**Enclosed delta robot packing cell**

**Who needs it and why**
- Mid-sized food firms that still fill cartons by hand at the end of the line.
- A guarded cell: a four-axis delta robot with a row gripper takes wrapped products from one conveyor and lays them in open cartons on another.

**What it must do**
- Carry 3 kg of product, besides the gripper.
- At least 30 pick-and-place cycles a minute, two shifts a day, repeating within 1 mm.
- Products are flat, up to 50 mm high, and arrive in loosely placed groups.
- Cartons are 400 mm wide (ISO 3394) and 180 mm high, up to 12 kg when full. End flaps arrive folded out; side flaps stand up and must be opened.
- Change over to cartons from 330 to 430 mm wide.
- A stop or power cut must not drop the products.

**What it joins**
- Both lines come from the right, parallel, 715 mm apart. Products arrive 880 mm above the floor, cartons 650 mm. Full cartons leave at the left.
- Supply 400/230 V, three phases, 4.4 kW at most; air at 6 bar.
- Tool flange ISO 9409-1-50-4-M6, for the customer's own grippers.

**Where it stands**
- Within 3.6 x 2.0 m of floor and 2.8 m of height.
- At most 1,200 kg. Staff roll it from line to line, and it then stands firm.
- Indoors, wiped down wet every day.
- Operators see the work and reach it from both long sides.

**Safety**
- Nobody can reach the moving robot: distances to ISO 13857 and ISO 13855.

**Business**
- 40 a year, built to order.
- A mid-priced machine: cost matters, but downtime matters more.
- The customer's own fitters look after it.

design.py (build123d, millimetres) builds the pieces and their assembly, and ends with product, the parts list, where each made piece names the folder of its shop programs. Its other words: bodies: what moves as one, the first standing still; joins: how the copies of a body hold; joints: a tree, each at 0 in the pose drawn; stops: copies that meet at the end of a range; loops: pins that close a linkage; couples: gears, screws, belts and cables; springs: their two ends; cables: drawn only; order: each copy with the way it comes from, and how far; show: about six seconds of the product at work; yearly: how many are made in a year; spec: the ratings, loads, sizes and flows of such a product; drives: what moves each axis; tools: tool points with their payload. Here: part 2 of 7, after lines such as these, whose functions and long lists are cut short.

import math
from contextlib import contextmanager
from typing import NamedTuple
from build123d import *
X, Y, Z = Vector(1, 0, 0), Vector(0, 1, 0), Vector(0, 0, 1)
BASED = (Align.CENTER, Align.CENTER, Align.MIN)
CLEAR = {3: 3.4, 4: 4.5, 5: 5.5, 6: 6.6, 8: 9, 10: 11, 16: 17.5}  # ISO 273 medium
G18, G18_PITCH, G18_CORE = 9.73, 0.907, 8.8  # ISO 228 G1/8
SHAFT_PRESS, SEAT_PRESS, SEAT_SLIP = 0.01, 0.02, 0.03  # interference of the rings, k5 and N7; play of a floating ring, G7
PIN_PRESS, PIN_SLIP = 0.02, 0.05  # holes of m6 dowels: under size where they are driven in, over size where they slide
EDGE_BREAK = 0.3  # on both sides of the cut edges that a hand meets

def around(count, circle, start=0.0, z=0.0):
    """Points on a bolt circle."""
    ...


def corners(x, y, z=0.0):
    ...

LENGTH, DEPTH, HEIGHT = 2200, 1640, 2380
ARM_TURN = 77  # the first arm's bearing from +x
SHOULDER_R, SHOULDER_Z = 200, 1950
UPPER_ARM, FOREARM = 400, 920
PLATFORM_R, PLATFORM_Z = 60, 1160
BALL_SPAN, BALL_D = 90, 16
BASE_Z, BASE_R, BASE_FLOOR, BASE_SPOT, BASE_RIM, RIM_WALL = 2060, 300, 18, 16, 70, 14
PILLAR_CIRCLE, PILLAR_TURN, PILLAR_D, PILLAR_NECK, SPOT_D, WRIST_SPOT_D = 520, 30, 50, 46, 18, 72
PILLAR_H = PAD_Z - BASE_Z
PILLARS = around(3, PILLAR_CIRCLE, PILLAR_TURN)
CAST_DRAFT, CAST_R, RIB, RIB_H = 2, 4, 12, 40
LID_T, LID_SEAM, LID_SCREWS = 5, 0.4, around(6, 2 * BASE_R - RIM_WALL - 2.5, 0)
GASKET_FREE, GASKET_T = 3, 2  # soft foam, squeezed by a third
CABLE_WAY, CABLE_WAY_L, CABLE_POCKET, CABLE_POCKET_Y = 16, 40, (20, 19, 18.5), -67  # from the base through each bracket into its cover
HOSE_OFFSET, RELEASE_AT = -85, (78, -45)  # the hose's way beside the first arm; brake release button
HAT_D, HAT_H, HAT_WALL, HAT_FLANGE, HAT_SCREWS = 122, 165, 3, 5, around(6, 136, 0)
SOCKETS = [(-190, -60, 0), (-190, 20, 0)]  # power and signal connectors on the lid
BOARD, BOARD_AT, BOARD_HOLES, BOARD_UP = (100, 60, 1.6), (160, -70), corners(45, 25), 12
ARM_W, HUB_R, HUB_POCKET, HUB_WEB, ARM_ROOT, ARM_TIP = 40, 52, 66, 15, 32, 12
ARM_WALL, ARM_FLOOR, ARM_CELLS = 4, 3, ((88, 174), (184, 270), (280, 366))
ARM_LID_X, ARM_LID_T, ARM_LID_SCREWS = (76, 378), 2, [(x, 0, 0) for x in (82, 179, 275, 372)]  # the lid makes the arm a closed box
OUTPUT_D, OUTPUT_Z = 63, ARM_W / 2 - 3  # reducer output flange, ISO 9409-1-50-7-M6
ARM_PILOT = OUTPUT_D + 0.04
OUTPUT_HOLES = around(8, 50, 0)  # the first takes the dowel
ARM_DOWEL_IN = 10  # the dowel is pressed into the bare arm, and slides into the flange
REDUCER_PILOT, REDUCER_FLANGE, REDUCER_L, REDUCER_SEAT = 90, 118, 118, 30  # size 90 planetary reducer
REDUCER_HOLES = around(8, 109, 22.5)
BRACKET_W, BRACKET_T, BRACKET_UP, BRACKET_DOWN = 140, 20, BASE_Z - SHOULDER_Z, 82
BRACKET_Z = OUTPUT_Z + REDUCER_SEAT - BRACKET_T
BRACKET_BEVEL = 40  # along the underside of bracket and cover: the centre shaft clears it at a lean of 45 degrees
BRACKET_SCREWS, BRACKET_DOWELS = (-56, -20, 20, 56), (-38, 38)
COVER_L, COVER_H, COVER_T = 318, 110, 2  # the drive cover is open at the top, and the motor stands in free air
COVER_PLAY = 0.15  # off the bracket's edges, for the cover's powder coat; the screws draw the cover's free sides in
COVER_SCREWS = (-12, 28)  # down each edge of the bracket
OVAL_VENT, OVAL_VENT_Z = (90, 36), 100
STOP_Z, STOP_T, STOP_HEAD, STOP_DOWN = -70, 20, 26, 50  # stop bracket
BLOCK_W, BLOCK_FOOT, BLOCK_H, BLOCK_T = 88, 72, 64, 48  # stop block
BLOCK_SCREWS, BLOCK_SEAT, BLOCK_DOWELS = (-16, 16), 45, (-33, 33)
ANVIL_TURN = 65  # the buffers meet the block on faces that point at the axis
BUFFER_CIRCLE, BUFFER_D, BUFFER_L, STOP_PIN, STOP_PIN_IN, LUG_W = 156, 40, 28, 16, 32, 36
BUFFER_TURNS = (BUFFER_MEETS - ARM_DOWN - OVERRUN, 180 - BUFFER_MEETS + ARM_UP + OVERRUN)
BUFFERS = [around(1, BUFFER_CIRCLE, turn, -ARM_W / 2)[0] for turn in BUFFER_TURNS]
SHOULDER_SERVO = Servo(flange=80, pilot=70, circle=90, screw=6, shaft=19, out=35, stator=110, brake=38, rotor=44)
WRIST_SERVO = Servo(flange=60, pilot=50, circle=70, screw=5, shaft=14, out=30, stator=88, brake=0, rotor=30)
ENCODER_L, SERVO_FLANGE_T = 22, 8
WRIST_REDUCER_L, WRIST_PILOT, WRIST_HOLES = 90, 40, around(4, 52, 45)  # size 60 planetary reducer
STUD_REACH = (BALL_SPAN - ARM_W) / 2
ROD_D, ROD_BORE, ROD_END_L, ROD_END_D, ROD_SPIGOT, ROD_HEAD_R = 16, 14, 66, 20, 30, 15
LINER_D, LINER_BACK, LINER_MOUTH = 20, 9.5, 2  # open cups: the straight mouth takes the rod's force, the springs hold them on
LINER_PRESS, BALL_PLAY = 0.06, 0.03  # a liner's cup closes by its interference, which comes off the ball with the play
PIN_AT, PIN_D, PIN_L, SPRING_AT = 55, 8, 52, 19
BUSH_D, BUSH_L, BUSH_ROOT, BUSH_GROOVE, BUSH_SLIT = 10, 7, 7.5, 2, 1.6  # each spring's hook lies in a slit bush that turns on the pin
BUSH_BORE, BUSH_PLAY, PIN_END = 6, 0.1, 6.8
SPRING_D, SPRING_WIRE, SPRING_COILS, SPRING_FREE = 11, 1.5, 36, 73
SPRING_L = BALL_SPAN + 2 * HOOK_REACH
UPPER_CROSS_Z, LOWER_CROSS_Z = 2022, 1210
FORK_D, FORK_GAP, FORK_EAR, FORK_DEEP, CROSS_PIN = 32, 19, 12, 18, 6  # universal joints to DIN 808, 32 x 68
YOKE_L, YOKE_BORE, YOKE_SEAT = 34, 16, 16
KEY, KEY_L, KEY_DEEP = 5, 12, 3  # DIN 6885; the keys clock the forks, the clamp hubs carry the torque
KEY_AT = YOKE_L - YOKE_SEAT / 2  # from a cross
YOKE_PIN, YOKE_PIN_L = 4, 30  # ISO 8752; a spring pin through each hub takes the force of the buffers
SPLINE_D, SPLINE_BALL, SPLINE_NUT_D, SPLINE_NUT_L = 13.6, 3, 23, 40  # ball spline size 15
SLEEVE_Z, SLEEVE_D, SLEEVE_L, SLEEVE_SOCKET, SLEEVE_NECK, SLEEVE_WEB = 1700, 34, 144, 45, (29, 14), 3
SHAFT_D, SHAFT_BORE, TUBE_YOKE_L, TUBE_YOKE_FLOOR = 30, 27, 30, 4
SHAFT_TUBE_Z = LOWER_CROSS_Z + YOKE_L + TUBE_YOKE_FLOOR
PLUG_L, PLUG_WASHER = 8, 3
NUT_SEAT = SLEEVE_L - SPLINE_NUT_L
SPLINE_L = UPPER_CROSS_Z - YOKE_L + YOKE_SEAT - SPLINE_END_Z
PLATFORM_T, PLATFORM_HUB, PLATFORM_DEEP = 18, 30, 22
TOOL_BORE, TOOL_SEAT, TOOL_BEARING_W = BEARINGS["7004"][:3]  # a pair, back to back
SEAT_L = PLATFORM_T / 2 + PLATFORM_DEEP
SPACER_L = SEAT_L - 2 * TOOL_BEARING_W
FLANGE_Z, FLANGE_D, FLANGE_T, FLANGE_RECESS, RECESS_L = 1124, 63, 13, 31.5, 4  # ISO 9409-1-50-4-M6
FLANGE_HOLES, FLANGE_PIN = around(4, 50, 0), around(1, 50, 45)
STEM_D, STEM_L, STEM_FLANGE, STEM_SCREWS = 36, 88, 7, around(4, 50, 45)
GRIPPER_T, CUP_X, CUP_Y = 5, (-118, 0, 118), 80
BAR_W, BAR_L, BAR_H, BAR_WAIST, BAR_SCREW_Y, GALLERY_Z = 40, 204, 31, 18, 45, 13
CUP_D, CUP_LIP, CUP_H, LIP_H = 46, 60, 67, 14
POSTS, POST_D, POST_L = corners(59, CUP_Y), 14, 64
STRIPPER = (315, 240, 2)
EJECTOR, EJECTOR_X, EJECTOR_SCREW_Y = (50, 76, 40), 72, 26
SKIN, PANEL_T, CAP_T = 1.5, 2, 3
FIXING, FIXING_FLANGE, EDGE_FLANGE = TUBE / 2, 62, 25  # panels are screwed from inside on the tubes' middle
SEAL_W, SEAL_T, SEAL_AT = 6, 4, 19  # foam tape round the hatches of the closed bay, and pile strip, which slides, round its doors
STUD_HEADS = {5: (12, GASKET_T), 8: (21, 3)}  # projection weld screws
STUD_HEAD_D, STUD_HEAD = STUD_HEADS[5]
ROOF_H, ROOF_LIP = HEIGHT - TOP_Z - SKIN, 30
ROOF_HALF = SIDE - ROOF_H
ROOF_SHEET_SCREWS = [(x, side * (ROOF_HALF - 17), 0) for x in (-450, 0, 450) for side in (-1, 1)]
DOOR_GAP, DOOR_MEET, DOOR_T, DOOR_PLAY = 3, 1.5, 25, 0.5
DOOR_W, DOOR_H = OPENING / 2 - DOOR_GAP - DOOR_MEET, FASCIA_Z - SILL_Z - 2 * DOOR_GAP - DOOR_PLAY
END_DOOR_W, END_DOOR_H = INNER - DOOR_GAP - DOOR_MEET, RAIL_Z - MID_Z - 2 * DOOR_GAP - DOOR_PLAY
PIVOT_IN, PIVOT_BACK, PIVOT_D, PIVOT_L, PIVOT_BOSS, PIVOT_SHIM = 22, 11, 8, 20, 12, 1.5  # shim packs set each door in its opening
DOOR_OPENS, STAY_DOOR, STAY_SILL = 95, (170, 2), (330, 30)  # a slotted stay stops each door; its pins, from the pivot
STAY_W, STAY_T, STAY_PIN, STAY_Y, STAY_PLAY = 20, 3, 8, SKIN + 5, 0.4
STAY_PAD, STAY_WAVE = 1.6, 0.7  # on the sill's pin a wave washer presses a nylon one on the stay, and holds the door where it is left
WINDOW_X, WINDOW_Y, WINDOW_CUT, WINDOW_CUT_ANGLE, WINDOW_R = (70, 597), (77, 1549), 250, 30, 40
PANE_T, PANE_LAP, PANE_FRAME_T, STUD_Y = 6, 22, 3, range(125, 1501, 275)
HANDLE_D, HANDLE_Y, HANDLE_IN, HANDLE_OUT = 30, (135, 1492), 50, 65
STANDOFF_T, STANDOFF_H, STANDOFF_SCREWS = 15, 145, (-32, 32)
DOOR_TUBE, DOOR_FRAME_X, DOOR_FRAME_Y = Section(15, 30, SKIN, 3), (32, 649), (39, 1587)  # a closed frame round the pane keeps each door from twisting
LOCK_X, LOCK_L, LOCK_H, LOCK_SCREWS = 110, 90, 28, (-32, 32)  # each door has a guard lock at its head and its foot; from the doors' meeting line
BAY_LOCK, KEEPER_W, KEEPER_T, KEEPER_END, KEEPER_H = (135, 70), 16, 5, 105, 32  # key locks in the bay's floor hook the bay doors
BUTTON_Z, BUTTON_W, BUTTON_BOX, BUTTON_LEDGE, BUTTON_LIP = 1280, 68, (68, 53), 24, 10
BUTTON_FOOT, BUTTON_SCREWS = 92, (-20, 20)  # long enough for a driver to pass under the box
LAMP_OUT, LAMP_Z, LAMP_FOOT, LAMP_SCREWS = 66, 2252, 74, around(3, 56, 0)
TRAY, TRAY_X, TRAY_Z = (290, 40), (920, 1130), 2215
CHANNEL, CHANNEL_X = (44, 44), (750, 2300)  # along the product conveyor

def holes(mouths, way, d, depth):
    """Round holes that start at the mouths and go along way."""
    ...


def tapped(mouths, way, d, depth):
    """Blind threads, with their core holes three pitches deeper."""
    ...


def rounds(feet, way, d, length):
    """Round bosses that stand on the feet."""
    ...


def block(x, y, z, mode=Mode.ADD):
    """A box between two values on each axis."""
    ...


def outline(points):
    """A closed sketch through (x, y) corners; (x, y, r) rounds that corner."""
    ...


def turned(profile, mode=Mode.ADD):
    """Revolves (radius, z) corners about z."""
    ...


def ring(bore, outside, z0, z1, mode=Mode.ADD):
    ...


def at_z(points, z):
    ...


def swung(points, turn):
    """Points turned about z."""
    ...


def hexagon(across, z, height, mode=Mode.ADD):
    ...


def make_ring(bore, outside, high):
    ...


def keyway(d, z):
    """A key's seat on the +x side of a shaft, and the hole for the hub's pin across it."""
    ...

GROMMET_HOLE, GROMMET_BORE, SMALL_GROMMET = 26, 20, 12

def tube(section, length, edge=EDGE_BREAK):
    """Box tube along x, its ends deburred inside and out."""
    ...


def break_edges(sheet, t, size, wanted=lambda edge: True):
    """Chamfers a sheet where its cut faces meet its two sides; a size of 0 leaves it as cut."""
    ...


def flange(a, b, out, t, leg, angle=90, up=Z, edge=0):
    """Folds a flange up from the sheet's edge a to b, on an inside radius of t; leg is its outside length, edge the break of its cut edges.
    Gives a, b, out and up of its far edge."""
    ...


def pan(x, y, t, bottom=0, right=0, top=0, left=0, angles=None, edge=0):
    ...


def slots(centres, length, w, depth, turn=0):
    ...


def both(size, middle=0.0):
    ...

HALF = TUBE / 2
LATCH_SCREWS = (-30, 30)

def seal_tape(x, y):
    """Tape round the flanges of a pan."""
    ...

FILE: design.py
def make_roof_sheet(edge=EDGE_BREAK):
    """z runs down; the stiffening flange lies at the roof's middle."""
    fold = LENGTH / 4 - 2 * SKIN
    with BuildPart() as sheet:
        block(both(LENGTH / 2 - 2 * SKIN, -SKIN), both(2 * ROOF_HALF), (0, SKIN))
        break_edges(sheet, SKIN, edge, lambda cut: cut.center().X < fold - SKIN)
        flange((fold, ROOF_LIP + 5 - ROOF_HALF, 0), (fold, ROOF_HALF - ROOF_LIP - 5, 0), X, SKIN, 40, edge=edge)
        holes(ROOF_SHEET_SCREWS, Z, 4.8, SKIN)
    return sheet.part


def make_tapping_screw():
    with BuildPart() as screw:
        turned([(0, -9.5), (0.4, -9.5), (2.1, -6.1), (2.1, 0), (4, 0), (4, 2), (2.6, 3.5), (0, 3.5)])
    return screw.part


def cable_trough(size, span, t):
    with BuildPart() as trough:
        pan((0, span[1] - span[0]), both(size[0]), t, bottom=size[1], top=size[1])
    return trough.part


def make_cable_tray():
    return cable_trough(TRAY, TRAY_X, PANEL_T)


def make_cable_channel():
    return cable_trough((CHANNEL[0], CHANNEL[1] - 8), CHANNEL_X, SKIN)


# ================================================================ Doors; x from the hinge edge, y up, z into the cell


def window_outline(more):
    """The window's edge, grown by more."""
    (x0, x1), (y0, y1), lean = WINDOW_X, WINDOW_Y, math.radians(WINDOW_CUT_ANGLE)
    cut = WINDOW_CUT + more * (1 - math.tan(lean / 2))
    r = WINDOW_R + more
    return outline([(x0 - more, y0 - more, r), (x1 + more, y0 - more, r), (x1 + more, y1 + more, r),
                    (x0 - more + cut * math.tan(lean), y1 + more, r), (x0 - more, y1 + more - cut, r)])


STUD_X = (WINDOW_X[0] - PANE_LAP / 2, WINDOW_X[1] + PANE_LAP / 2)
CUT_MIDDLE = Vector(WINDOW_X[0] + WINDOW_CUT / 2 * math.tan(math.radians(WINDOW_CUT_ANGLE)), WINDOW_Y[1] - WINDOW_CUT / 2)
PANE_STUDS = ([(STUD_X[0], y, 0) for y in STUD_Y[:-1]] + [(STUD_X[1], y, 0) for y in STUD_Y]
              + [(sum(WINDOW_X) / 2, y, 0) for y in (WINDOW_Y[0] - PANE_LAP / 2, WINDOW_Y[1] + PANE_LAP / 2)]
              + [tuple(CUT_MIDDLE - X.rotate(Axis.Z, -WINDOW_CUT_ANGLE) * PANE_LAP / 2)])
HANDLE_X = DOOR_W + DOOR_MEET - HANDLE_IN
STANDOFF_Y = (HANDLE_Y[0] + STANDOFF_H / 2, HANDLE_Y[1] - STANDOFF_H / 2)
HANDLE_SCREWS = [(HANDLE_X, y + v, SKIN) for y in STANDOFF_Y for v in STANDOFF_SCREWS]
TARGET_X, TARGET_Z = DOOR_W + DOOR_MEET - LOCK_X, 16
DOOR_ENDS = ((0, 1), (DOOR_H, -1))  # foot and head, each with its way into the door


def door_pan(w, y, edge):
    pan((0, w), y, SKIN, *[DOOR_T] * 4, edge=edge)
    holes([(PIVOT_IN, y[0], PIVOT_BACK)], Y, 10.3, SKIN)
    holes([(PIVOT_IN, y[1], PIVOT_BACK)], -Y, 10.3, SKIN)


def make_right_door(edge=EDGE_BREAK):
    with BuildPart() as door:
        door_pan(DOOR_W, (0, DOOR_H), edge)
        extrude(window_outline(0), SKIN, dir=Z, mode=Mode.SUBTRACT)
        break_edges(door, SKIN, edge, lambda cut: cut.center().Z < 2 * SKIN and DOOR_T < cut.center().X < DOOR_W - DOOR_T)
        holes(HANDLE_SCREWS, -Z, CLEAR[6], SKIN)
        for y, way in DOOR_ENDS:
            holes([(TARGET_X + x, y, TARGET_Z) for x in LOCK_SCREWS], Y * way, CLEAR[4], SKIN)
    return door.part


def make_left_door(edge=EDGE_BREAK):
    with BuildPart() as door:
        add(make_right_door(edge))
        mirror(about=Plane.YZ, mode=Mode.REPLACE)
    return door.part


def mitred_tube(span):
    """One side of a door's frame; the pane lies at +y."""
    length, w = span[1] - span[0], DOOR_TUBE.w
    tube(DOOR_TUBE, length, edge=0)
    extrude(outline([(-1, -w / 2 - 1), (length + 1, -w / 2 - 1), (length - w - 1, w / 2 + 1), (w + 1, w / 2 + 1)]), DOOR_TUBE.h, both=True, mode=Mode.INTERSECT)
    return length


def make_door_stile():
    with BuildPart() as stile:
        mitred_tube(DOOR_FRAME_Y)
    return stile.part


def make_door_rail():
    with BuildPart() as rail:
        holes([(mitred_tube(DOOR_FRAME_X) / 2, 0, DOOR_TUBE.h / 2)], -Z, 3, DOOR_TUBE.wall)  # vents the welded frame
    return rail.part


def make_end_door(edge=EDGE_BREAK):
    with BuildPart() as door:
        door_pan(END_DOOR_W, both(END_DOOR_H), edge)
    return door.part


def make_pane():
    with BuildPart() as pane:
        extrude(window_outline(PANE_LAP), PANE_T, dir=Z)
        holes(PANE_STUDS, Z, 8, PANE_T)
    return pane.part


def pane_ring(t, hole):
    with BuildPart() as part:
        extrude(window_outline(PANE_LAP), t, dir=Z)
        extrude(window_outline(1), t, dir=Z, mode=Mode.SUBTRACT)
        holes(PANE_STUDS, Z, hole, t)
    return part.part


def make_pane_gasket():
    """The pane is drawn down onto the studs' heads, which set the squeeze."""
    return pane_ring(GASKET_FREE, STUD_HEAD_D + 1)


def make_pane_frame():
    return pane_ring(PANE_FRAME_T, CLEAR[6])


def stay_span(turn):
    """From the door's pin to the sill's, with the door open by turn."""
    return Vector(STAY_SILL) - Vector(STAY_DOOR).rotate(Axis.Z, -turn)


def make_door_stay():
    w, start, end = STAY_PIN + STAY_PLAY, stay_span(0).length - 4, stay_span(DOOR_OPENS).length - STAY_PLAY / 2
    with BuildPart() as stay:
        with BuildSketch():
            with Locations((end / 2, 0)):
                SlotCenterToCenter(end, STAY_W)
        extrude(amount=STAY_T)
        holes([(0, 0, 0)], Z, w, STAY_T)
        slots([((start + end) / 2, 0)], end - start + w, w, STAY_T)
    return stay.part


def stay_pin(foot, play):
    with BuildPart() as pin:
        ring(5, STAY_W, 0, foot)
        ring(5, STAY_PIN, foot, foot + STAY_T + play)
    return pin.part


def make_door_pin():
    return stay_pin(STAY_Y - SKIN, STAY_PLAY)


def make_sill_pin():
    return stay_pin(STAY_Y + DOOR_GAP, STAY_PAD + STAY_WAVE)


def make_latch_striker():
    with BuildPart() as striker:
        block(both(30), (0, 12), (-20, 0))
    return striker.part


def make_door_keeper():
    """From the door's face; the lock's hook goes round its upright end."""
    with BuildPart() as keeper:
        pan((3 * SKIN, KEEPER_END), both(KEEPER_W), KEEPER_T, right=KEEPER_H)
    return keeper.part


def make_hook_cam():
    """The door's pull passes through the lock's axis."""
    reach_, side = BAY_LOCK[0] - KEEPER_END + KEEPER_T + 1.5, KEEPER_W / 2 + 1
    with BuildPart() as cam:
        extrude(outline([(10, 9, 3), (-10, 9, 3), (-10, -side), (-reach_, -side), (-reach_, side - 1), (-reach_ - 10, side - 1, 3),
                         (-reach_ - 10, -side - 11, 6), (10, -side - 11, 6)]), 3, dir=Z)
        block(both(8.1), both(8.1), (0, 3), Mode.SUBTRACT)
    return cam.part


def make_door_seal():
    """Along a bay door's top, hinge edge and foot."""
    with BuildPart() as seal:
        seal_tape((0, END_DOOR_W), both(END_DOOR_H))
        split(bisect_by=Plane.YZ.offset(END_DOOR_W), keep=Keep.BOTTOM)
    return seal.part


def make_meeting_seal():
    with BuildPart() as seal:
        block((END_DOOR_W, END_DOOR_W + SEAL_T), both(END_DOOR_H), (SEAL_AT, SEAL_AT + SEAL_W))
    return seal.part


def make_weld_stud(d):
    head, high = STUD_HEADS[d]
    with BuildPart() as stud:
        turned([(0, 0), (head / 2, 0), (head / 2, high), (d / 2, high), (d / 2, high + 16), (0, high + 16)])
    return stud.part


def make_pivot_boss():
    return make_ring(10, 16, PIVOT_BOSS)


def make_pivot_bush():
    bore, r, top = PIVOT_D / 2 + 0.08, 5.03, SKIN + PIVOT_BOSS
    with BuildPart() as bush:
        turned([(bore, PIVOT_SHIM - DOOR_GAP), (8, PIVOT_SHIM - DOOR_GAP), (8, 0), (r, 0), (r, top - 0.4), (r - 0.4, top), (bore, top)])
    return bush.part


def make_pivot_screw():
    """ISO 7379 shoulder screw, from the end of its shoulder."""
    with BuildPart() as screw:
        turned([(0, -11), (3, -11), (3, 0), (PIVOT_D / 2, 0), (PIVOT_D / 2, PIVOT_L), (6.5, PIVOT_L), (6.5, PIVOT_L + 5.5), (0, PIVOT_L + 5.5)])
        hexagon(4, PIVOT_L + 2, 4, Mode.SUBTRACT)
    return screw.part


def make_handle():
    return make_ring(HANDLE_D - 3, HANDLE_D, HANDLE_Y[1] - HANDLE_Y[0])


def make_handle_cap():
    with BuildPart() as cap:
        Cylinder(HANDLE_D / 2, PANEL_T, align=BASED)
    return cap.part


def make_handle_standoff():
    with BuildPart() as standoff:
        block(both(STANDOFF_T), both(STANDOFF_H), (0, HANDLE_OUT - HANDLE_D / 2))
        tapped([(0, y, 0) for y in STANDOFF_SCREWS], Z, 6, 11)
    return standoff.part


def make_lock_half(deep, high, z, hole, hole_deep):
    """Interlock or its target: hangs under y = 0, with its screws at z from its back."""
    with BuildPart() as half:
        block(both(LOCK_L), (-high, 0), (-z, deep - z))
        holes([(x, 0, 0) for x in LOCK_SCREWS], -Y, hole, hole_deep)
    return half.part


def make_push_latch():
    with BuildPart() as latch:
        block(both(80), (DOOR_T - FIXING, HALF - 5), (0, 16))
        holes([(x, 0, 0) for x in LATCH_SCREWS], Z, CLEAR[4], 16)
    return latch.part


# ================================================================ Stop buttons and lamp

BUTTON_BOX_SCREWS = [(-20, 0, 0), (20, 0, 0)]


def make_button_bracket():
    """From the top of its foot; z runs away from the post."""
    with BuildPart() as bracket:
        edge = pan(both(BUTTON_W), (-BUTTON_FOOT, 0), CAP_T, top=BUTTON_LEDGE - 2 * CAP_T * math.tan(math.pi / 8))[2]
        a, b, out, up = flange(*edge[:3], CAP_T, BUTTON_BOX[0] + 2 + BUTTON_LIP, 45, edge[3])
        holes([(x, 14 - BUTTON_FOOT, 0) for x in BUTTON_SCREWS], Z, CLEAR[5], CAP_T)
        holes([(a + b) / 2 - out * (BUTTON_BOX[0] / 2 + BUTTON_LIP) + X * x for x, _, _ in BUTTON_BOX_SCREWS], up, CLEAR[4], CAP_T)
    return bracket.part


def make_button_box():
    with BuildPart() as box:
        Box(BUTTON_W, *BUTTON_BOX, align=BASED)
        fillet(box.edges().filter_by(Axis.Z), 7)
        holes(BUTTON_BOX_SCREWS, Z, 4, 10)
        holes([(0, 0, BUTTON_BOX[1])], -Z, 22.2, 20)
    return box.part


def make_stop_button():
    with BuildPart() as button:
        turned([(0, -20), (11, -20), (11, 0), (19, 0), (19, 3), (15, 6), (15, 10), (20, 13), (20, 19, 3), (0, 21)])
    return button.part


def make_lamp_foot():
    with BuildPart() as foot:
        turned([(4, -6), (4.8, -6), (4.8, 0), (LAMP_FOOT / 2, 0), (LAMP_FOOT / 2, 10), (20, 16), (11, 22), (8, 50), (4, 50)])
        rounds([(0, -22, 71)], Y, 50, 44)  # folding joint
        turned([(0, 90), (8, 90), (8, 160), (14, 162), (14, 173), (26, 173), (26, 199), (0, 199)])
        holes(LAMP_SCREWS, Z, CLEAR[4], 20)
        holes(at_z(LAMP_SCREWS, 8), Z, 8.5, 20)
    return foot.part


def make_lamp_lens():
    with BuildPart() as lens:
        turned([(0, 0), (26, 0), (26, 73, 4), (0, 73)])
    return lens.part


# ================================================================ Robot base

ARM_TURNS = [ARM_TURN + 120 * k for k in range(3)]
BRACKET_MID, STOP_MID = BRACKET_Z + BRACKET_T / 2, STOP_Z + STOP_T / 2


def under_arms(offsets, across, z=0.0):
    """Points of the base over each shoulder."""
    return [p for turn in ARM_TURNS for p in swung([(SHOULDER_R + x, across, z) for x in offsets], turn)]


BASE_SCREWS = under_arms(BRACKET_SCREWS, BRACKET_MID) + under_arms(BRACKET_SCREWS, STOP_MID)
BASE_PORTS = under_arms([0], BRACKET_MID)
HOSE_PORT = under_arms([0], HOSE_OFFSET)[0]
BOARD_POSTS = [(BOARD_AT[0] + x, BOARD_AT[1] + y, 0) for x, y, _ in BOARD_HOLES]


def base_casting(stock=0.0):
    """The dish as it leaves the sand: floor, rim, three pillars and their ribs, with stock on the faces that are milled."""
    lean = math.tan(math.radians(CAST_DRAFT))
    rim, pillar, foot = BASE_RIM + stock, PILLAR_H + stock, PILLAR_D / 2 + (PILLAR_H - BASE_FLOOR) * lean
    with BuildPart() as base:
        turned([(0, -stock), (BASE_R + stock * lean, -stock), (BASE_R - rim * lean, rim), (BASE_R - RIM_WALL - 2 + stock * lean, rim),
                (BASE_R - RIM_WALL - 2 - (BASE_RIM - BASE_FLOOR) * lean, BASE_FLOOR, 6), (0, BASE_FLOOR)])
        for x, y, _ in PILLARS:
            out = Vector(x, y, 0).normalized()
            across = Plane((0, 0, 0), x_dir=Z.cross(out), z_dir=out)
            for w, h, start, end in ((RIB, RIB_H, 60, PILLAR_CIRCLE / 2), (PILLAR_D - 4, BASE_RIM - 4, PILLAR_CIRCLE / 2, BASE_R - RIM_WALL + 2)):
                half = [(w / 2 + 9, 1), (w / 2 + 9, BASE_FLOOR), (w / 2 + (h - BASE_FLOOR) * lean, BASE_FLOOR, CAST_R), (w / 2, h, 3)]
                extrude(across.offset(start) * outline(half + [(-p[0], *p[1:]) for p in half[::-1]]), end - start, dir=out)
            with Locations((x, y, 0)):
                add(revolve(Plane.XZ * outline([(0, 1), (foot + 6, 1), (foot + 6, BASE_FLOOR), (foot, BASE_FLOOR, CAST_R), (PILLAR_D / 2 - stock * lean, pillar), (0, pillar)]),
                            Axis.Z, mode=Mode.PRIVATE))
    return base.part


def make_robot_base():
    with BuildPart() as base:
        add(base_casting())
        with Locations(*PILLARS):
            add(make_ring(PILLAR_NECK, PILLAR_D + 10, PILLAR_H - BASE_RIM).moved(Pos(0, 0, BASE_RIM)), mode=Mode.SUBTRACT)
        holes(at_z(BASE_SCREWS + BOARD_POSTS, BASE_SPOT), Z, SPOT_D, 6)
        holes([(0, 0, BASE_SPOT)], Z, WRIST_SPOT_D, 6)
        holes(BASE_SCREWS, Z, CLEAR[8], BASE_FLOOR)
        holes(under_arms(BRACKET_DOWELS, BRACKET_MID) + under_arms(BRACKET_DOWELS, STOP_MID), Z, 6 + PIN_SLIP, BASE_FLOOR)
        holes([(0, 0, 0)], Z, WRIST_PILOT, BASE_FLOOR)
        holes(WRIST_HOLES, Z, CLEAR[5], BASE_FLOOR)
        holes(BASE_PORTS, Z, CABLE_WAY, BASE_FLOOR)
        holes([HOSE_PORT], Z, GROMMET_HOLE, BASE_FLOOR)
        holes([(*RELEASE_AT, 0)], Z, 16, BASE_FLOOR)  # M16 x 1
        holes(PILLARS, Z, CLEAR[16], PILLAR_H)
        tapped(at_z(BOARD_POSTS, BASE_SPOT), -Z, 3, 7)
        tapped(at_z(LID_SCREWS, BASE_RIM), -Z, 5, 12)
    return base.part


LID_TURNS = {"Hose lid": PILLAR_TURN + 60, "Socket lid": PILLAR_TURN + 180, "Board lid": PILLAR_TURN + 300}


def lid_third(name):
    """The lid is parted at the pillars, so that each third slides out while the robot hangs."""
    with BuildPart() as lid:
        tip, far = LID_SEAM / 2 / math.sin(math.pi / 3), 2 * BASE_R
        wedge = [(tip + x, y, 0) for x, y, _ in [(0, 0, 0), *swung([(far, 0, 0)], -60), (far, 0, 0), *swung([(far, 0, 0)], 60)]]
        with BuildSketch():
            Circle(BASE_R)
            add(outline([p[:2] for p in swung(wedge, LID_TURNS[name])]), mode=Mode.INTERSECT)
            Circle(HAT_D / 2 - HAT_WALL, mode=Mode.SUBTRACT)
            with Locations(*PILLARS):
                Circle(PILLAR_NECK / 2 + 4, mode=Mode.SUBTRACT)
        extrude(amount=LID_T)
        holes(SOCKETS, Z, 28.5, LID_T)
        holes([HOSE_PORT], Z, GROMMET_HOLE, LID_T)
        holes(LID_SCREWS, Z, CLEAR[5], LID_T)
        holes(HAT_SCREWS, Z, 4, LID_T)
    return lid.part


def make_hose_lid():
    return lid_third("Hose lid")


def make_socket_lid():
    return lid_third("Socket lid")


def make_board_lid():
    return lid_third("Board lid")


def make_wrist_cover():
    r, wall = HAT_D / 2, HAT_WALL
    with BuildPart() as cover:
        turned([(r - wall, 0), (r + 13, 0), (r + 13, HAT_FLANGE), (r, HAT_FLANGE), (r, HAT_H, 12), (0, HAT_H), (0, HAT_H - wall), (r - wall, HAT_H - wall, 12 - wall)])
        holes(HAT_SCREWS, Z, CLEAR[4], HAT_FLANGE)
    return cover.part


def make_robot_socket():
    """M28 bulkhead connector with its plug."""
    with BuildPart() as socket:
        turned([(0, -22), (13, -22), (13, -12), (14, -12), (14, LID_T), (19, LID_T), (19, 24), (15, 26), (15, 40), (0, 40)])
    return socket.part


def make_connector_nut():
    with BuildPart() as nut:
        hexagon(34, 0, 5)
        holes([(0, 0, 0)], Z, 28, 5)
    return nut.part


def make_release_button():
    with BuildPart() as button:
        turned([(0, -4), (6, -4), (6, -2.5), (10, -2.5), (10, 0), (8, 0), (8, 20), (6, 20), (6, 28), (0, 28)])
    return button.part


def make_brake_board():
    with BuildPart() as board:
        with BuildSketch():
            Rectangle(*BOARD[:2])
        extrude(amount=BOARD[2])
        holes(BOARD_HOLES, Z, 3.2, BOARD[2])
    return board.part


def make_board_spacer():
    with BuildPart() as spacer:
        hexagon(5.5, 0, BOARD_UP)
        rounds([(0, 0, 0)], -Z, 3, 5)
        holes([(0, 0, BOARD_UP)], -Z, 3, 7)
    return spacer.part


# ================================================================ Shoulder drives


def make_shoulder_bracket():
    w, down = BRACKET_W / 2 - COVER_PLAY, BRACKET_DOWN - COVER_PLAY
    half = [(w, -BRACKET_UP), (w, down - BRACKET_BEVEL, 2 * COVER_T), (w - BRACKET_BEVEL, down, 2 * COVER_T)]
    with BuildPart() as bracket:
        extrude(outline(half + [(-p[0], *p[1:]) for p in half[::-1]]), BRACKET_T, dir=Z)
        holes([(0, 0, 0)], Z, REDUCER_PILOT, BRACKET_T)
        chamfer(bracket.edges().filter_by(GeomType.CIRCLE).sort_by(SortBy.RADIUS)[-2:].sort_by(Axis.Z)[-1], 0.5)
        tapped(at_z(REDUCER_HOLES, BRACKET_T), -Z, 5, 11)
        for side in (-1, 1):
            tapped([(side * w, y, BRACKET_T / 2) for y in COVER_SCREWS], -X * side, 4, 10)
        tapped([(x, -BRACKET_UP, BRACKET_T / 2) for x in BRACKET_SCREWS], Y, 8, 17)
        holes([(x, -BRACKET_UP, BRACKET_T / 2) for x in BRACKET_DOWELS], Y, 6 - PIN_PRESS, 12)
        holes([(0, -BRACKET_UP, BRACKET_T / 2)], Y, CABLE_WAY, CABLE_WAY_L)
        with BuildSketch(Plane.XY.offset(BRACKET_T)):
            with Locations((0, CABLE_POCKET_Y)):
                RectangleRounded(*CABLE_POCKET[:2], 5.5)
        extrude(amount=-CABLE_POCKET[2], mode=Mode.SUBTRACT)
    return bracket.part


def reducer_input(servo, end, sun):
    """The input shaft of a planetary reducer: sun pinion and the collet that grips the motor's shaft."""
    with BuildPart() as shaft:
        turned([(0, sun), (6, sun), (6, end - servo.out - 8), (servo.shaft / 2 + 6, end - servo.out - 8), (servo.shaft / 2 + 6, end - 6),
                (servo.shaft / 2, end - 6), (servo.shaft / 2, end - servo.out - 1), (0, end - servo.out - 1)])
    return shaft.part


def motor_adapter(servo, end):
    """The square end of a reducer, with the motor's pilot and screws."""
    half = servo.flange / 2
    block((-half, half), (-half, half), (end - 24, end))
    holes([(0, 0, end)], -Z, servo.pilot, 4)
    holes([(0, 0, end - 5.8)], Z, servo.shaft + 2, 6)
    holes([(0, 0, end - 5.8)], -Z, servo.shaft + 12.4, servo.out + 2.4)
    holes(around(4, servo.circle, 45, end), -Z, servo.screw, 14)


def make_shoulder_reducer():
    with BuildPart() as housing:
        turned([(36, 6), (REDUCER_PILOT / 2, 6), (REDUCER_PILOT / 2, REDUCER_SEAT), (REDUCER_FLANGE / 2, REDUCER_SEAT),
                (REDUCER_FLANGE / 2, REDUCER_SEAT + 7), (47, REDUCER_SEAT + 7), (47, REDUCER_L - 24), (6.1, REDUCER_L - 24), (6.1, 62.2),
                (32.1, 62.2), (32.1, 29), (41, 29), (41, 14), (36, 14)])
        motor_adapter(SHOULDER_SERVO, REDUCER_L)
        holes(at_z(REDUCER_HOLES, REDUCER_SEAT), Z, CLEAR[5], 7)
    return housing.part


def make_shoulder_output():
    """Output flange and planet carrier, with the inner race of the output bearing."""
    r = OUTPUT_D / 2
    with BuildPart() as output:
        turned([(0, 6), (15.75, 6), (15.75, 0), (r, 0), (r, 14.05), (35, 14.05), (35, 28.95), (32, 28.95), (32, 62), (6.1, 62), (6.1, 33.8), (0, 33.8)])
        holes(OUTPUT_HOLES[1:], Z, 6, 13)
        holes(OUTPUT_HOLES[:1], Z, 6, 7)  # H7
    return output.part


def make_output_bearing():
    return make_ring(70.04, 82, 15)


def make_output_seal():
    return make_ring(OUTPUT_D - 0.6, 72, 7)


def make_shoulder_input():
    return reducer_input(SHOULDER_SERVO, REDUCER_L, 34)

def make_wrist_reducer():
    with BuildPart() as housing:
        turned([(8.1, -3), (WRIST_PILOT / 2, -3), (WRIST_PILOT / 2, 0), (30, 0), (30, WRIST_REDUCER_L - 24), (6.1, WRIST_REDUCER_L - 24),
                (6.1, 42.2), (20.1, 42.2), (20.1, 13.8), (8.1, 13.8)])
        motor_adapter(WRIST_SERVO, WRIST_REDUCER_L)
        holes(WRIST_HOLES, Z, 5, 11)
    return housing.part


def make_wrist_output():
    cross = UPPER_CROSS_Z - BASE_Z - BASE_SPOT
    tip, r = cross + YOKE_L - YOKE_SEAT, YOKE_BORE / 2
    with BuildPart() as output:
        turned([(0, tip), (r - 0.5, tip), (r, tip + 0.5), (r, 14), (20, 14), (20, 42), (6.1, 42), (6.1, 23.8), (0, 23.8)])
        keyway(YOKE_BORE, cross + KEY_AT)
    return output.part


def make_wrist_input():
    return reducer_input(WRIST_SERVO, WRIST_REDUCER_L, 24)


def servo_shell(servo, z0, z1):
    """A length of a servo's body, its corners relieved for the flange screws."""
    with BuildSketch(Plane.XY.offset(z0)) as sketch:
        Rectangle(servo.flange, servo.flange)
        chamfer(sketch.vertices(), servo.flange * 0.32)
    extrude(sketch.sketch, z1 - z0)


def make_servo_stator(servo):
    half, journal = servo.flange / 2, servo.shaft / 2 + 0.05
    with BuildPart() as case:
        block((-half, half), (-half, half), (0, SERVO_FLANGE_T))
        rounds([(0, 0, 0)], -Z, servo.pilot, 3)
        servo_shell(servo, SERVO_FLANGE_T, servo.stator)
        block((-12, 12), (-half - 16, -half), (servo.stator - 34, servo.stator - 6))  # power plug
        turned([(0, -3), (journal, -3), (journal, 19.8), (servo.rotor / 2 + 0.5, 19.8), (servo.rotor / 2 + 0.5, servo.stator - 15.8),
                (journal, servo.stator - 15.8), (journal, servo.stator), (0, servo.stator)], Mode.SUBTRACT)
        holes(around(4, servo.circle, 45), Z, CLEAR[servo.screw], SERVO_FLANGE_T)
    return case.part


def make_servo_rotor(servo):
    r, tail = servo.shaft / 2, servo.stator + servo.brake
    with BuildPart() as rotor:
        turned([(0, -servo.out), (r, -servo.out), (r, 20), (servo.rotor / 2, 20), (servo.rotor / 2, servo.stator - 16),
                (r, servo.stator - 16), (r, tail - 1), (4.5, tail - 1), (4.5, tail + 12), (0, tail + 12)])
    return rotor.part


def make_servo_brake(servo):
    with BuildPart() as brake:
        servo_shell(servo, 0, servo.brake)
        block((-8, 8), (-servo.flange / 2 - 14, -servo.flange / 2), (10, 28))  # brake plug
        holes([(0, 0, 0)], Z, servo.shaft + 0.5, servo.brake)
    return brake.part


def make_servo_encoder(servo):
    with BuildPart() as encoder:
        servo_shell(servo, 0, ENCODER_L)
        block((-9, 9), (-servo.flange / 2 - 12, -servo.flange / 2), (3, ENCODER_L - 3))  # encoder plug
        holes([(0, 0, 0)], Z, 9.5, 13)
    return encoder.part


def make_drive_cover():
    """x across, y along the drive, z up from its underside."""
    w, corner = BRACKET_W + 2 * COVER_T, COVER_T * math.tan(math.pi / 8)
    sole = BRACKET_W / 2 - BRACKET_BEVEL + corner
    rise, slant, clear = w / 2 - sole, BRACKET_BEVEL * math.sqrt(2), 3 * COVER_T
    with BuildPart() as cover:
        edges = pan(both(2 * sole), (0, COVER_L), COVER_T, right=slant, top=COVER_H, left=slant, angles=[90, 45, 90, 45])
        for edge in (edges[1], edges[3]):
            flange(*edge[:3], COVER_T, COVER_H - rise, 45, edge[3])
        half = [(sole + clear, clear), (w / 2, rise), (w / 2, COVER_H)]
        extrude(Plane.XZ.offset(-COVER_L) * outline(half + [(-x, z) for x, z in half[::-1]]), COVER_T, dir=-Y)
        holes([(-w / 2, BRACKET_T / 2, BRACKET_DOWN + COVER_T - y) for y in COVER_SCREWS], X, CLEAR[4], w)
        with BuildSketch():
            with Locations((0, OVAL_VENT_Z)):
                SlotOverall(*OVAL_VENT, rotation=90)
        extrude(amount=COVER_T, mode=Mode.SUBTRACT)
    return cover.part


def make_stop_bracket():
    neck = STOP_HEAD - BRACKET_UP
    half = [(BRACKET_W / 2, -BRACKET_UP), (BRACKET_W / 2, neck, 3), (BLOCK_W / 2, neck + 8, 10), (BLOCK_W / 2, STOP_DOWN)]
    with BuildPart() as bracket:
        extrude(outline(half + [(-p[0], *p[1:]) for p in half[::-1]]), STOP_T, dir=Z)
        tapped([(x, -BRACKET_UP, STOP_T / 2) for x in BRACKET_SCREWS], Y, 8, 17)
        holes([(x, -BRACKET_UP, STOP_T / 2) for x in BRACKET_DOWELS], Y, 6 - PIN_PRESS, 12)
        tapped([(x, STOP_DOWN, STOP_T / 2) for x in BLOCK_SCREWS], -Y, 8, 18)
        holes([(x, STOP_DOWN, STOP_T / 2) for x in BLOCK_DOWELS], -Y, 8 - PIN_PRESS, 12)
    return bracket.part


def make_stop_block():
    top, foot = BLOCK_W / 2, BLOCK_FOOT / 2
    anvil = lambda y: (STOP_DOWN + y) / math.tan(math.radians(ANVIL_TURN))
    with BuildPart() as stop:
        extrude(outline([(-top, 0), (top, 0), (foot, BLOCK_H, 3), (-foot, BLOCK_H, 3)]), BLOCK_T)
        for side in (-1, 1):
            corner = outline([(side * anvil(0), 0), (side * anvil(BLOCK_H), 0), (side * anvil(BLOCK_H), BLOCK_H)])
            extrude(Plane.XY.offset(STOP_T) * corner, BLOCK_T, dir=Z, mode=Mode.SUBTRACT)
        mouths = [(x, BLOCK_H, STOP_T / 2) for x in BLOCK_SCREWS]
        holes(mouths, -Y, CLEAR[8], BLOCK_H)
        holes(mouths, -Y, 14, BLOCK_H - BLOCK_SEAT)
        holes([(x, 0, STOP_T / 2) for x in BLOCK_DOWELS], Y, 8 + PIN_SLIP, 14)
    return stop.part


def make_stop_buffer():
    return make_ring(STOP_PIN + 0.1, BUFFER_D, BUFFER_L)


# ================================================================ Arms


def arm_taper(x0, x1, inset=0.0, r=None):
    """A length of the arm's outline."""
    depth = lambda x: ARM_ROOT + (ARM_TIP - ARM_ROOT) * x / UPPER_ARM - inset
    points = [(x0, -depth(x0)), (x1, -depth(x1)), (x1, depth(x1)), (x0, depth(x0))]
    return outline([(*p, r) for p in points] if r else points)


def make_upper_arm():
    half = ARM_W / 2
    with BuildPart() as arm:
        with BuildSketch(Plane.XY.offset(-half)) as plan:
            Circle(HUB_R)
            add(arm_taper(0, UPPER_ARM))
            with Locations((UPPER_ARM, 0)):
                Circle(ARM_TIP)
            for turn in BUFFER_TURNS:
                with Locations(Rot(0, 0, turn) * Pos(BUFFER_CIRCLE / 4, 0)):
                    SlotCenterToCenter(BUFFER_CIRCLE / 2, LUG_W)
            fillet(plan.vertices().filter_by(lambda v: math.hypot(v.X, v.Y) < HUB_R + 5), 10)
        extrude(amount=ARM_W)
        for cell in ARM_CELLS:
            extrude(Plane.XY.offset(ARM_FLOOR - half) * arm_taper(*cell, ARM_WALL, 6.5), ARM_W, mode=Mode.SUBTRACT)
        block(ARM_LID_X, both(2 * ARM_ROOT), (half - ARM_LID_T, half), Mode.SUBTRACT)
        tapped(at_z(ARM_LID_SCREWS, half - ARM_LID_T), -Z, 3, 8)
        holes([(0, 0, OUTPUT_Z)], Z, ARM_PILOT, half)
        holes([(0, 0, OUTPUT_Z - HUB_WEB)], -Z, HUB_POCKET, ARM_W)
        holes([(0, 0, -half)], Z, 30, ARM_W)
        holes(OUTPUT_HOLES[1:], Z, CLEAR[6], half)
        holes(at_z(OUTPUT_HOLES[:1], OUTPUT_Z), -Z, 6 - PIN_PRESS, ARM_DOWEL_IN)
        holes(BUFFERS, Z, STOP_PIN - PIN_PRESS, STOP_PIN_IN)
        holes([(UPPER_ARM, 0, -half)], Z, 8, ARM_W)
    return arm.part


def make_arm_lid():
    with BuildPart() as lid:
        extrude(arm_taper(ARM_LID_X[0] + 0.5, ARM_LID_X[1] - 0.5, r=1), ARM_LID_T)
        holes(ARM_LID_SCREWS, Z, CLEAR[3], ARM_LID_T)
    return lid.part


STUD_THREAD = (STUD_REACH + 2.5, STUD_REACH + 15)
STUD_BALL, STUD_TOP, STUD_NECK, STUD_CONE, STUD_COLLAR = BALL_D - LINER_PRESS - BALL_PLAY, 7.6, 7.5, 14, 19
STUD_HEXAGON, STUD_HEXAGON_L = 17, 6  # a socket passes over the ball


def ball_stud_blank(stock=0.0):
    """As turned; stock is left on the ball for grinding."""
    start, end = STUD_THREAD
    with BuildPart() as stud:
        with BuildSketch() as half:
            Circle(STUD_BALL / 2 + stock)
            add(outline([(0, 0), (STUD_NECK / 2, 0), (STUD_NECK / 2, -14), (STUD_CONE / 2, STUD_HEXAGON_L + 1 - STUD_REACH),
                         (STUD_COLLAR / 2, STUD_HEXAGON_L - 1 - STUD_REACH), (STUD_COLLAR / 2, -STUD_REACH),
                         (3.1, -STUD_REACH), (3.1, -start), (4, -start), (4, 0.8 - end), (3.2, -end), (0, -end)][::-1]))
            add(outline([(0, -end), (BALL_D, -end), (BALL_D, STUD_TOP), (0, STUD_TOP)]), mode=Mode.INTERSECT)
            fillet(half.vertices().sort_by_distance((STUD_NECK / 2, -BALL_D / 2, 0))[0], 1)
        revolve(Plane.XZ * half.sketch, Axis.Z)
    return stud.part


def make_ball_stud():
    with BuildPart() as stud:
        add(ball_stud_blank())
        hexagon(STUD_HEXAGON, -STUD_THREAD[1], STUD_THREAD[1] + BALL_D, Mode.INTERSECT)
    return stud.part


def rod_end_blank():
    neck, body, spigot, end = ROD_D / 2, ROD_END_D / 2, ROD_BORE / 2 - 0.06, ROD_END_L + ROD_SPIGOT
    with BuildPart() as blank:
        Sphere(ROD_HEAD_R)
        turned([(0, 0), (11, 0), (11, -10.1), (neck, -14, 2), (neck, -30), (body, -38), (body, 1 - ROD_END_L), (body - 1, -ROD_END_L), (spigot, -ROD_END_L),
                (spigot, 1 - end), (spigot - 1, -end), (0, -end)])
        block((-9, 9), (-9, 9), (ROD_HEAD_R - 0.5, ROD_HEAD_R + 1), Mode.SUBTRACT)
    return blank.part


def make_rod_end():
    with BuildPart() as end:
        add(rod_end_blank())
        block((-20, 20), (-20, -LINER_MOUTH), (-14, 20), Mode.SUBTRACT)
        holes([(0, -LINER_MOUTH, 0)], Y, LINER_D, LINER_MOUTH + LINER_BACK)
        holes([(0, 0, 0)], Y, 4, ROD_HEAD_R)  # pushes a worn liner out
        holes([(-ROD_END_D / 2, 0, -PIN_AT)], X, PIN_D, ROD_END_D)
    return end.part


def make_cup_liner():
    r, ball = (LINER_D + LINER_PRESS) / 2, BALL_D / 2
    with BuildPart() as liner:
        turned([(2, 0), (ball, 0), (ball, 0.3 - LINER_MOUTH), (ball + 0.3, -LINER_MOUTH), (r, -LINER_MOUTH), (r, LINER_BACK - 0.5), (r - 0.4, LINER_BACK), (2, LINER_BACK)])
        Sphere(ball, mode=Mode.SUBTRACT)
    return liner.part


def make_rod_tube():
    return make_ring(ROD_BORE, ROD_D, FOREARM - 2 * ROD_END_L)


def make_spring_pin():
    """Pressed through the rod end; a bush snaps over each end onto its journal."""
    r, shank, half, seat = PIN_D / 2 + 0.015, PIN_D / 2 - 0.1, PIN_L / 2, ROD_END_D / 2
    journal, (start, end) = (BUSH_BORE - BUSH_PLAY) / 2, both(BUSH_L + 2 * BUSH_PLAY, SPRING_AT)
    side = [(r, seat), (shank, seat + 1), (shank, start), (journal, start), (journal, end), (PIN_END / 2, end), (PIN_END / 2, half - 1.6), (journal - 0.2, half), (0, half)]
    with BuildPart() as pin:
        turned([(x, -z) for x, z in side[::-1]] + side)
    return pin.part


def spring_bush_blank():
    with BuildPart() as blank:
        ring(BUSH_BORE, BUSH_D, *both(BUSH_L))
        ring(BUSH_ROOT, BUSH_D, *both(BUSH_GROOVE), Mode.SUBTRACT)
    return blank.part


def make_spring_bush():
    with BuildPart() as bush:
        add(spring_bush_blank())
        block((0, BUSH_D), both(BUSH_SLIT), both(BUSH_L), Mode.SUBTRACT)
    return bush.part


def make_rod_spring():
    return make_ring(SPRING_D - 2 * SPRING_WIRE, SPRING_D, SPRING_L)


# ================================================================ Centre shaft and platform


def make_yoke(bore):
    """Half of a universal joint, from its cross: two ears on x with the needle cups, and a slit hub with its clamp screw."""
    with BuildPart() as yoke:
        ring(bore, FORK_D, -YOKE_L, FORK_EAR / 2)
        with BuildSketch(Plane.YZ) as flank_:
            with Locations((0, -FORK_DEEP)):
                SlotCenterToCenter(2 * FORK_DEEP, FORK_EAR, rotation=90)
                Rectangle(FORK_D + 2, YOKE_L, align=(Align.CENTER, Align.MAX))
        extrude(flank_.sketch, FORK_D, both=True, mode=Mode.INTERSECT)
        block(both(FORK_GAP), both(FORK_D), (-FORK_DEEP, FORK_D), Mode.SUBTRACT)
        holes([(1 - FORK_D / 2, 0, 0)], X, CROSS_PIN + 0.01, FORK_D - 2)
        block((0, bore / 2 + 2.3), both(KEY), (-YOKE_L, -FORK_DEEP), Mode.SUBTRACT)
        block((-FORK_D, 0), both(1.5), (-YOKE_L, -FORK_DEEP - 3), Mode.SUBTRACT)
        holes([(-11.5, 5, -KEY_AT - 2)], Y, 9, FORK_D)
        rounds([(-11.5, 5, -KEY_AT - 2)], Y, 8.5, 5)
        holes([(0, -FORK_D / 2, -KEY_AT)], Y, YOKE_PIN, FORK_D)
    return yoke.part


def make_cross():
    with BuildPart() as cross:
        Box(10, 10, 10)
        for way in (X, Y):
            rounds([way * (0.05 - FORK_GAP / 2)], way, 8, FORK_GAP - 0.1)
            rounds([way * (1.01 - FORK_D / 2)], way, CROSS_PIN, FORK_D - 2.02)
    return cross.part


def tube_yoke_blank():
    """From the lower cross."""
    r, stub, socket = SLEEVE_D / 2, YOKE_BORE / 2 - 0.01, SHAFT_D / 2 + 0.06
    tip, floor, top = YOKE_L - YOKE_SEAT, YOKE_L + TUBE_YOKE_FLOOR, YOKE_L + TUBE_YOKE_L
    with BuildPart() as blank:
        turned([(0, tip), (stub - 0.5, tip), (stub, tip + 0.5), (stub, YOKE_L), (r - 1, YOKE_L), (r, YOKE_L + 1), (r, top), (socket + 0.4, top), (socket, top - 0.4),
                (socket, floor), (5.5, floor), (5.5, floor - 3.5), (0, floor - 3.5)])
    return blank.part


def make_tube_yoke():
    with BuildPart() as yoke:
        add(tube_yoke_blank())
        keyway(YOKE_BORE, KEY_AT)
    return yoke.part


BALL_ROWS = around(2, SPLINE_D, 90)


def make_inner_shaft():
    with BuildPart() as shaft:
        Cylinder(SPLINE_D / 2, SPLINE_L, align=BASED)
        chamfer(shaft.edges().filter_by(GeomType.CIRCLE), 0.5)
        holes(BALL_ROWS, Z, SPLINE_BALL, SPLINE_L - YOKE_SEAT)
        keyway(SPLINE_D, SPLINE_L - YOKE_SEAT / 2)
        tapped([(0, 0, 0)], Z, 6, 16)
    return shaft.part


def make_spline_nut():
    with BuildPart() as nut:
        ring(SPLINE_D + 0.1, SPLINE_NUT_D, 0, SPLINE_NUT_L)
        rounds(BALL_ROWS, Z, SPLINE_BALL - 0.004, SPLINE_NUT_L)
        block((SPLINE_NUT_D / 2 - 2, SPLINE_NUT_D), both(4), both(20, SPLINE_NUT_L / 2), Mode.SUBTRACT)
    return nut.part


def make_shaft_buffer(size):
    return make_ring(14, *size)


def make_guide_plug():
    r, bore = SHAFT_BORE / 2 - 0.2, CLEAR[6] / 2
    with BuildPart() as plug:
        turned([(bore, 0), (r - 1, 0), (r, 1), (r, PLUG_L - 1), (r - 0.8, PLUG_L), (bore, PLUG_L)])
    return plug.part


def sleeve_blank():
    r, socket, seat, neck = SLEEVE_D / 2, SHAFT_D / 2 + 0.06, SPLINE_NUT_D / 2 + 0.02, SLEEVE_NECK[0] / 2
    shoulder, web = SLEEVE_L - SLEEVE_NECK[1], NUT_SEAT - SLEEVE_WEB
    with BuildPart() as blank:
        turned([(socket + 0.4, 0), (r, 0), (r, shoulder - 1), (r - 1, shoulder), (neck, shoulder), (neck, SLEEVE_L), (seat + 0.4, SLEEVE_L), (seat, SLEEVE_L - 0.4),
                (seat, NUT_SEAT), (7.5, NUT_SEAT), (7.5, web), (SHAFT_BORE / 2, web), (SHAFT_BORE / 2, SLEEVE_SOCKET), (socket, SLEEVE_SOCKET), (socket, 0.4)])
    return blank.part


NUT_SCREW = (SLEEVE_D / 2, 0, NUT_SEAT + SPLINE_NUT_L / 2)


def make_shaft_sleeve():
    with BuildPart() as sleeve:
        add(sleeve_blank())
        holes([NUT_SCREW], -X, 4, 7)
    return sleeve.part


def make_shaft_tube():
    return make_ring(SHAFT_BORE, SHAFT_D, SLEEVE_Z + SLEEVE_SOCKET - SHAFT_TUBE_Z)


EAR_END, PLATFORM_SEAT, PLATFORM_BORE = PLATFORM_R + PLATFORM_T / 2, TOOL_SEAT - SEAT_PRESS, 36
PLATFORM_STUDS = [swung([(PLATFORM_R, -ARM_W / 2, 0)], 120 * k)[0] for k in range(3)]


def platform_blank():
    top, low, seat, rim = PLATFORM_T / 2, -PLATFORM_DEEP, PLATFORM_SEAT / 2, math.hypot(EAR_END, ARM_W / 2) + 1
    with BuildPart() as blank:
        turned([(seat + 0.5, top), (rim, top), (rim, -top), (PLATFORM_R - 7, -top), (PLATFORM_HUB - 3, low), (seat + 0.5, low), (seat, low + 0.5),
                (seat, low + TOOL_BEARING_W), (PLATFORM_BORE / 2, low + TOOL_BEARING_W), (PLATFORM_BORE / 2, top - TOOL_BEARING_W),
                (seat, top - TOOL_BEARING_W), (seat, top - 0.5)])
    return blank.part


def make_platform():
    with BuildPart() as platform:
        add(platform_blank())
        with BuildSketch(Plane.XY.offset(-PLATFORM_DEEP)) as plan:
            Circle(PLATFORM_HUB)
            with PolarLocations(EAR_END / 2, 3):
                Rectangle(EAR_END, ARM_W)
            fillet(plan.vertices().filter_by(lambda v: math.hypot(v.X, v.Y) < PLATFORM_HUB + 1), 7)
            fillet(plan.vertices().filter_by(lambda v: math.hypot(v.X, v.Y) > EAR_END), 1.5)
        extrude(amount=PLATFORM_DEEP + PLATFORM_T, mode=Mode.INTERSECT)
        for k, mouth in enumerate(PLATFORM_STUDS):
            holes([mouth], Y.rotate(Axis.Z, 120 * k), 8, ARM_W)
    return platform.part


def make_inner_spacer():
    """Lapped on assembly, so that the tightened nut preloads the bearings."""
    return make_ring(TOOL_BORE + 0.1, 26, SPACER_L)


SPINDLE_SEAT, SPINDLE_CROSS = PLATFORM_Z - PLATFORM_DEEP - FLANGE_Z, LOWER_CROSS_Z - FLANGE_Z
SPINDLE_THREAD, SPINDLE_RELIEF, SPINDLE_PITCH = (SPINDLE_SEAT + SEAT_L + 0.5, SPINDLE_CROSS - YOKE_L), (18.5, 2), 1


def spindle_blank():
    """From the face of its flange, which is one piece with it."""
    r, journal, stub, relief = FLANGE_D / 2, (TOOL_BORE + SHAFT_PRESS) / 2, YOKE_BORE / 2 - 0.01, SPINDLE_RELIEF[0] / 2
    start, end = SPINDLE_THREAD
    groove, tip = start - SPINDLE_RELIEF[1], end + YOKE_SEAT
    with BuildPart() as blank:
        turned([(0, RECESS_L), (FLANGE_RECESS / 2, RECESS_L), (FLANGE_RECESS / 2, 0), (r - 0.5, 0), (r, 0.5), (r, FLANGE_T), (13, FLANGE_T), (13, SPINDLE_SEAT),
                (journal, SPINDLE_SEAT), (journal, groove), (relief, groove), (relief, start), (TOOL_BORE / 2, start), (TOOL_BORE / 2, end - 0.6),
                (TOOL_BORE / 2 - 0.6, end), (stub, end), (stub, tip - 0.5), (stub - 0.5, tip), (0, tip)])
    return blank.part


def make_tool_spindle():
    with BuildPart() as spindle:
        add(spindle_blank())
        keyway(YOKE_BORE, SPINDLE_CROSS - KEY_AT)
        holes(FLANGE_HOLES, Z, 6, FLANGE_T)
        holes(FLANGE_PIN, Z, 6 - PIN_PRESS, FLANGE_T)
    return spindle.part


def make_spindle_nut():
    with BuildPart() as nut:
        turned([(TOOL_BORE / 2, 0), (13, 0), (16, 1.5), (16, 6), (TOOL_BORE / 2, 6)])
        with PolarLocations(16, 4):
            Box(4, 4, 6, align=BASED, mode=Mode.SUBTRACT)
    return nut.part


# ================================================================ Gripper


def stem_blank():
    r, spigot = FLANGE_D / 2, FLANGE_RECESS / 2 - 0.02
    with BuildPart() as blank:
        turned([(12.5, 0), (r, 0), (r, STEM_FLANGE), (STEM_D / 2, STEM_FLANGE), (STEM_D / 2, STEM_L - STEM_FLANGE), (r, STEM_L - STEM_FLANGE),
                (r, STEM_L), (spigot, STEM_L), (spigot, STEM_L + 2.5), (spigot - 0.5, STEM_L + 3), (12.5, STEM_L + 3)])
    return blank.part


def make_gripper_stem():
    with BuildPart() as stem:
        add(stem_blank())
        holes(at_z(FLANGE_HOLES, STEM_L), -Z, CLEAR[6], STEM_FLANGE)
        holes(at_z(FLANGE_PIN, STEM_L), -Z, 6 + PIN_SLIP, STEM_FLANGE)
        holes(FLANGE_HOLES, Z, 9, STEM_FLANGE)  # lets the driver through
        holes(STEM_SCREWS, Z, 5, STEM_FLANGE)
    return stem.part


BAR_SCREWS = [(x, y, 0) for x in CUP_X for y in (-BAR_SCREW_Y, BAR_SCREW_Y)]
EJECTOR_SCREWS = corners(EJECTOR_X, EJECTOR_SCREW_Y)


def make_gripper_plate():
    with BuildPart() as plate:
        with BuildSketch() as plan:
            RectangleRounded(2 * CUP_X[-1] + 24, 2 * BAR_SCREW_Y + 20, 8)
            with Locations(*[(x, 0) for x, y, _ in POSTS if y > 0]):
                SlotCenterToCenter(2 * CUP_Y, 22, rotation=90)
            with Locations((-CUP_X[-1] + 4, 0), (CUP_X[-1] - 4, 0)):
                SlotOverall(66, 18, rotation=90, mode=Mode.SUBTRACT)
            with Locations((-EJECTOR_X, 0), (EJECTOR_X, 0)):
                RectangleRounded(44, 32, 8, mode=Mode.SUBTRACT)
            Circle(12.5, mode=Mode.SUBTRACT)
        extrude(amount=GRIPPER_T)
        holes(STEM_SCREWS + BAR_SCREWS + POSTS, Z, CLEAR[5], GRIPPER_T)
        holes(EJECTOR_SCREWS, Z, 4, GRIPPER_T)
    return plate.part


def make_cup_bar():
    w, end, waist, neck = BAR_W / 2, BAR_L / 2, BAR_WAIST / 2, BAR_L / 2 - BAR_W - 2
    half = [(w, -end, 3), (w, -neck, 3), (waist, -neck, 6.5), (waist, neck, 6.5), (w, neck, 3), (w, end, 3)]
    with BuildPart() as bar:
        extrude(outline(half + [(-x, -y, r) for x, y, r in half]), BAR_H)
        holes([(0, -end, GALLERY_Z)], Y, G18_CORE, BAR_L)
        holes([(0, -end, GALLERY_Z)], Y, G18, 9)
        holes([(0, end, GALLERY_Z)], -Y, G18, 9)
        holes([(0, -CUP_Y, 0), (0, CUP_Y, 0)], Z, G18_CORE, GALLERY_Z)
        holes([(0, -CUP_Y, 0), (0, CUP_Y, 0)], Z, G18, 7.5)
        tapped([(0, -BAR_SCREW_Y, BAR_H), (0, BAR_SCREW_Y, BAR_H)], -Z, 5, 8.5)
    return bar.part


def make_port_plug():
    with BuildPart() as plug:
        turned([(0, -6), (G18 / 2, -6), (G18 / 2, 0), (7, 0), (7, 3), (0, 3)])
        hexagon(5, -1, 4, Mode.SUBTRACT)
    return plug.part


def make_hose_fitting():
    with BuildPart() as fitting:
        hexagon(13, 0, 5)
        turned([(0, -6), (G18 / 2, -6), (G18 / 2, 0), (6, 0), (6, 16), (0, 16)])
        holes([(0, 0, -6)], Z, 6, 22)
    return fitting.part


def make_cup_bellows():
    r, low = CUP_D / 2, LIP_H - CUP_H
    skin = [(13, -7), (r, -17), (16, -25), (r, -35), (17, -42), (r - 1, -48), (r - 3, low)]
    with BuildPart() as cup:
        turned([(3, 6), (G18 / 2, 6), (G18 / 2, 0), (13, 0), *skin, *[(x - 2.5, z) for x, z in skin[::-1]], (3, -7)])
    return cup.part


def make_cup_lip():
    r = CUP_D / 2 - 3
    with BuildPart() as lip:
        turned([(r - 2.5, 0), (r + 2, 0), (CUP_LIP / 2, 1 - LIP_H), (CUP_LIP / 2, -LIP_H), (CUP_LIP / 2 - 2, -LIP_H)])
    return lip.part


def make_stripper_post():
    with BuildPart() as post:
        Cylinder(POST_D / 2, POST_L, align=BASED)
        tapped([(0, 0, 0)], Z, 5, 12)
        tapped([(0, 0, POST_L)], -Z, 5, 12)
    return post.part


def make_stripper_plate(edge=EDGE_BREAK):
    w, l, t = STRIPPER
    with BuildPart() as plate:
        with BuildSketch():
            RectangleRounded(w, l, 20)
            RectangleRounded(w - 50, 2 * CUP_Y - CUP_LIP - 30, 12, mode=Mode.SUBTRACT)
        extrude(amount=t)
        holes([(x, y, 0) for x in CUP_X for y in (-CUP_Y, CUP_Y)], Z, CUP_LIP + 2, t)
        break_edges(plate, t, edge)
        holes(POSTS, Z, CLEAR[5], t)
    return plate.part
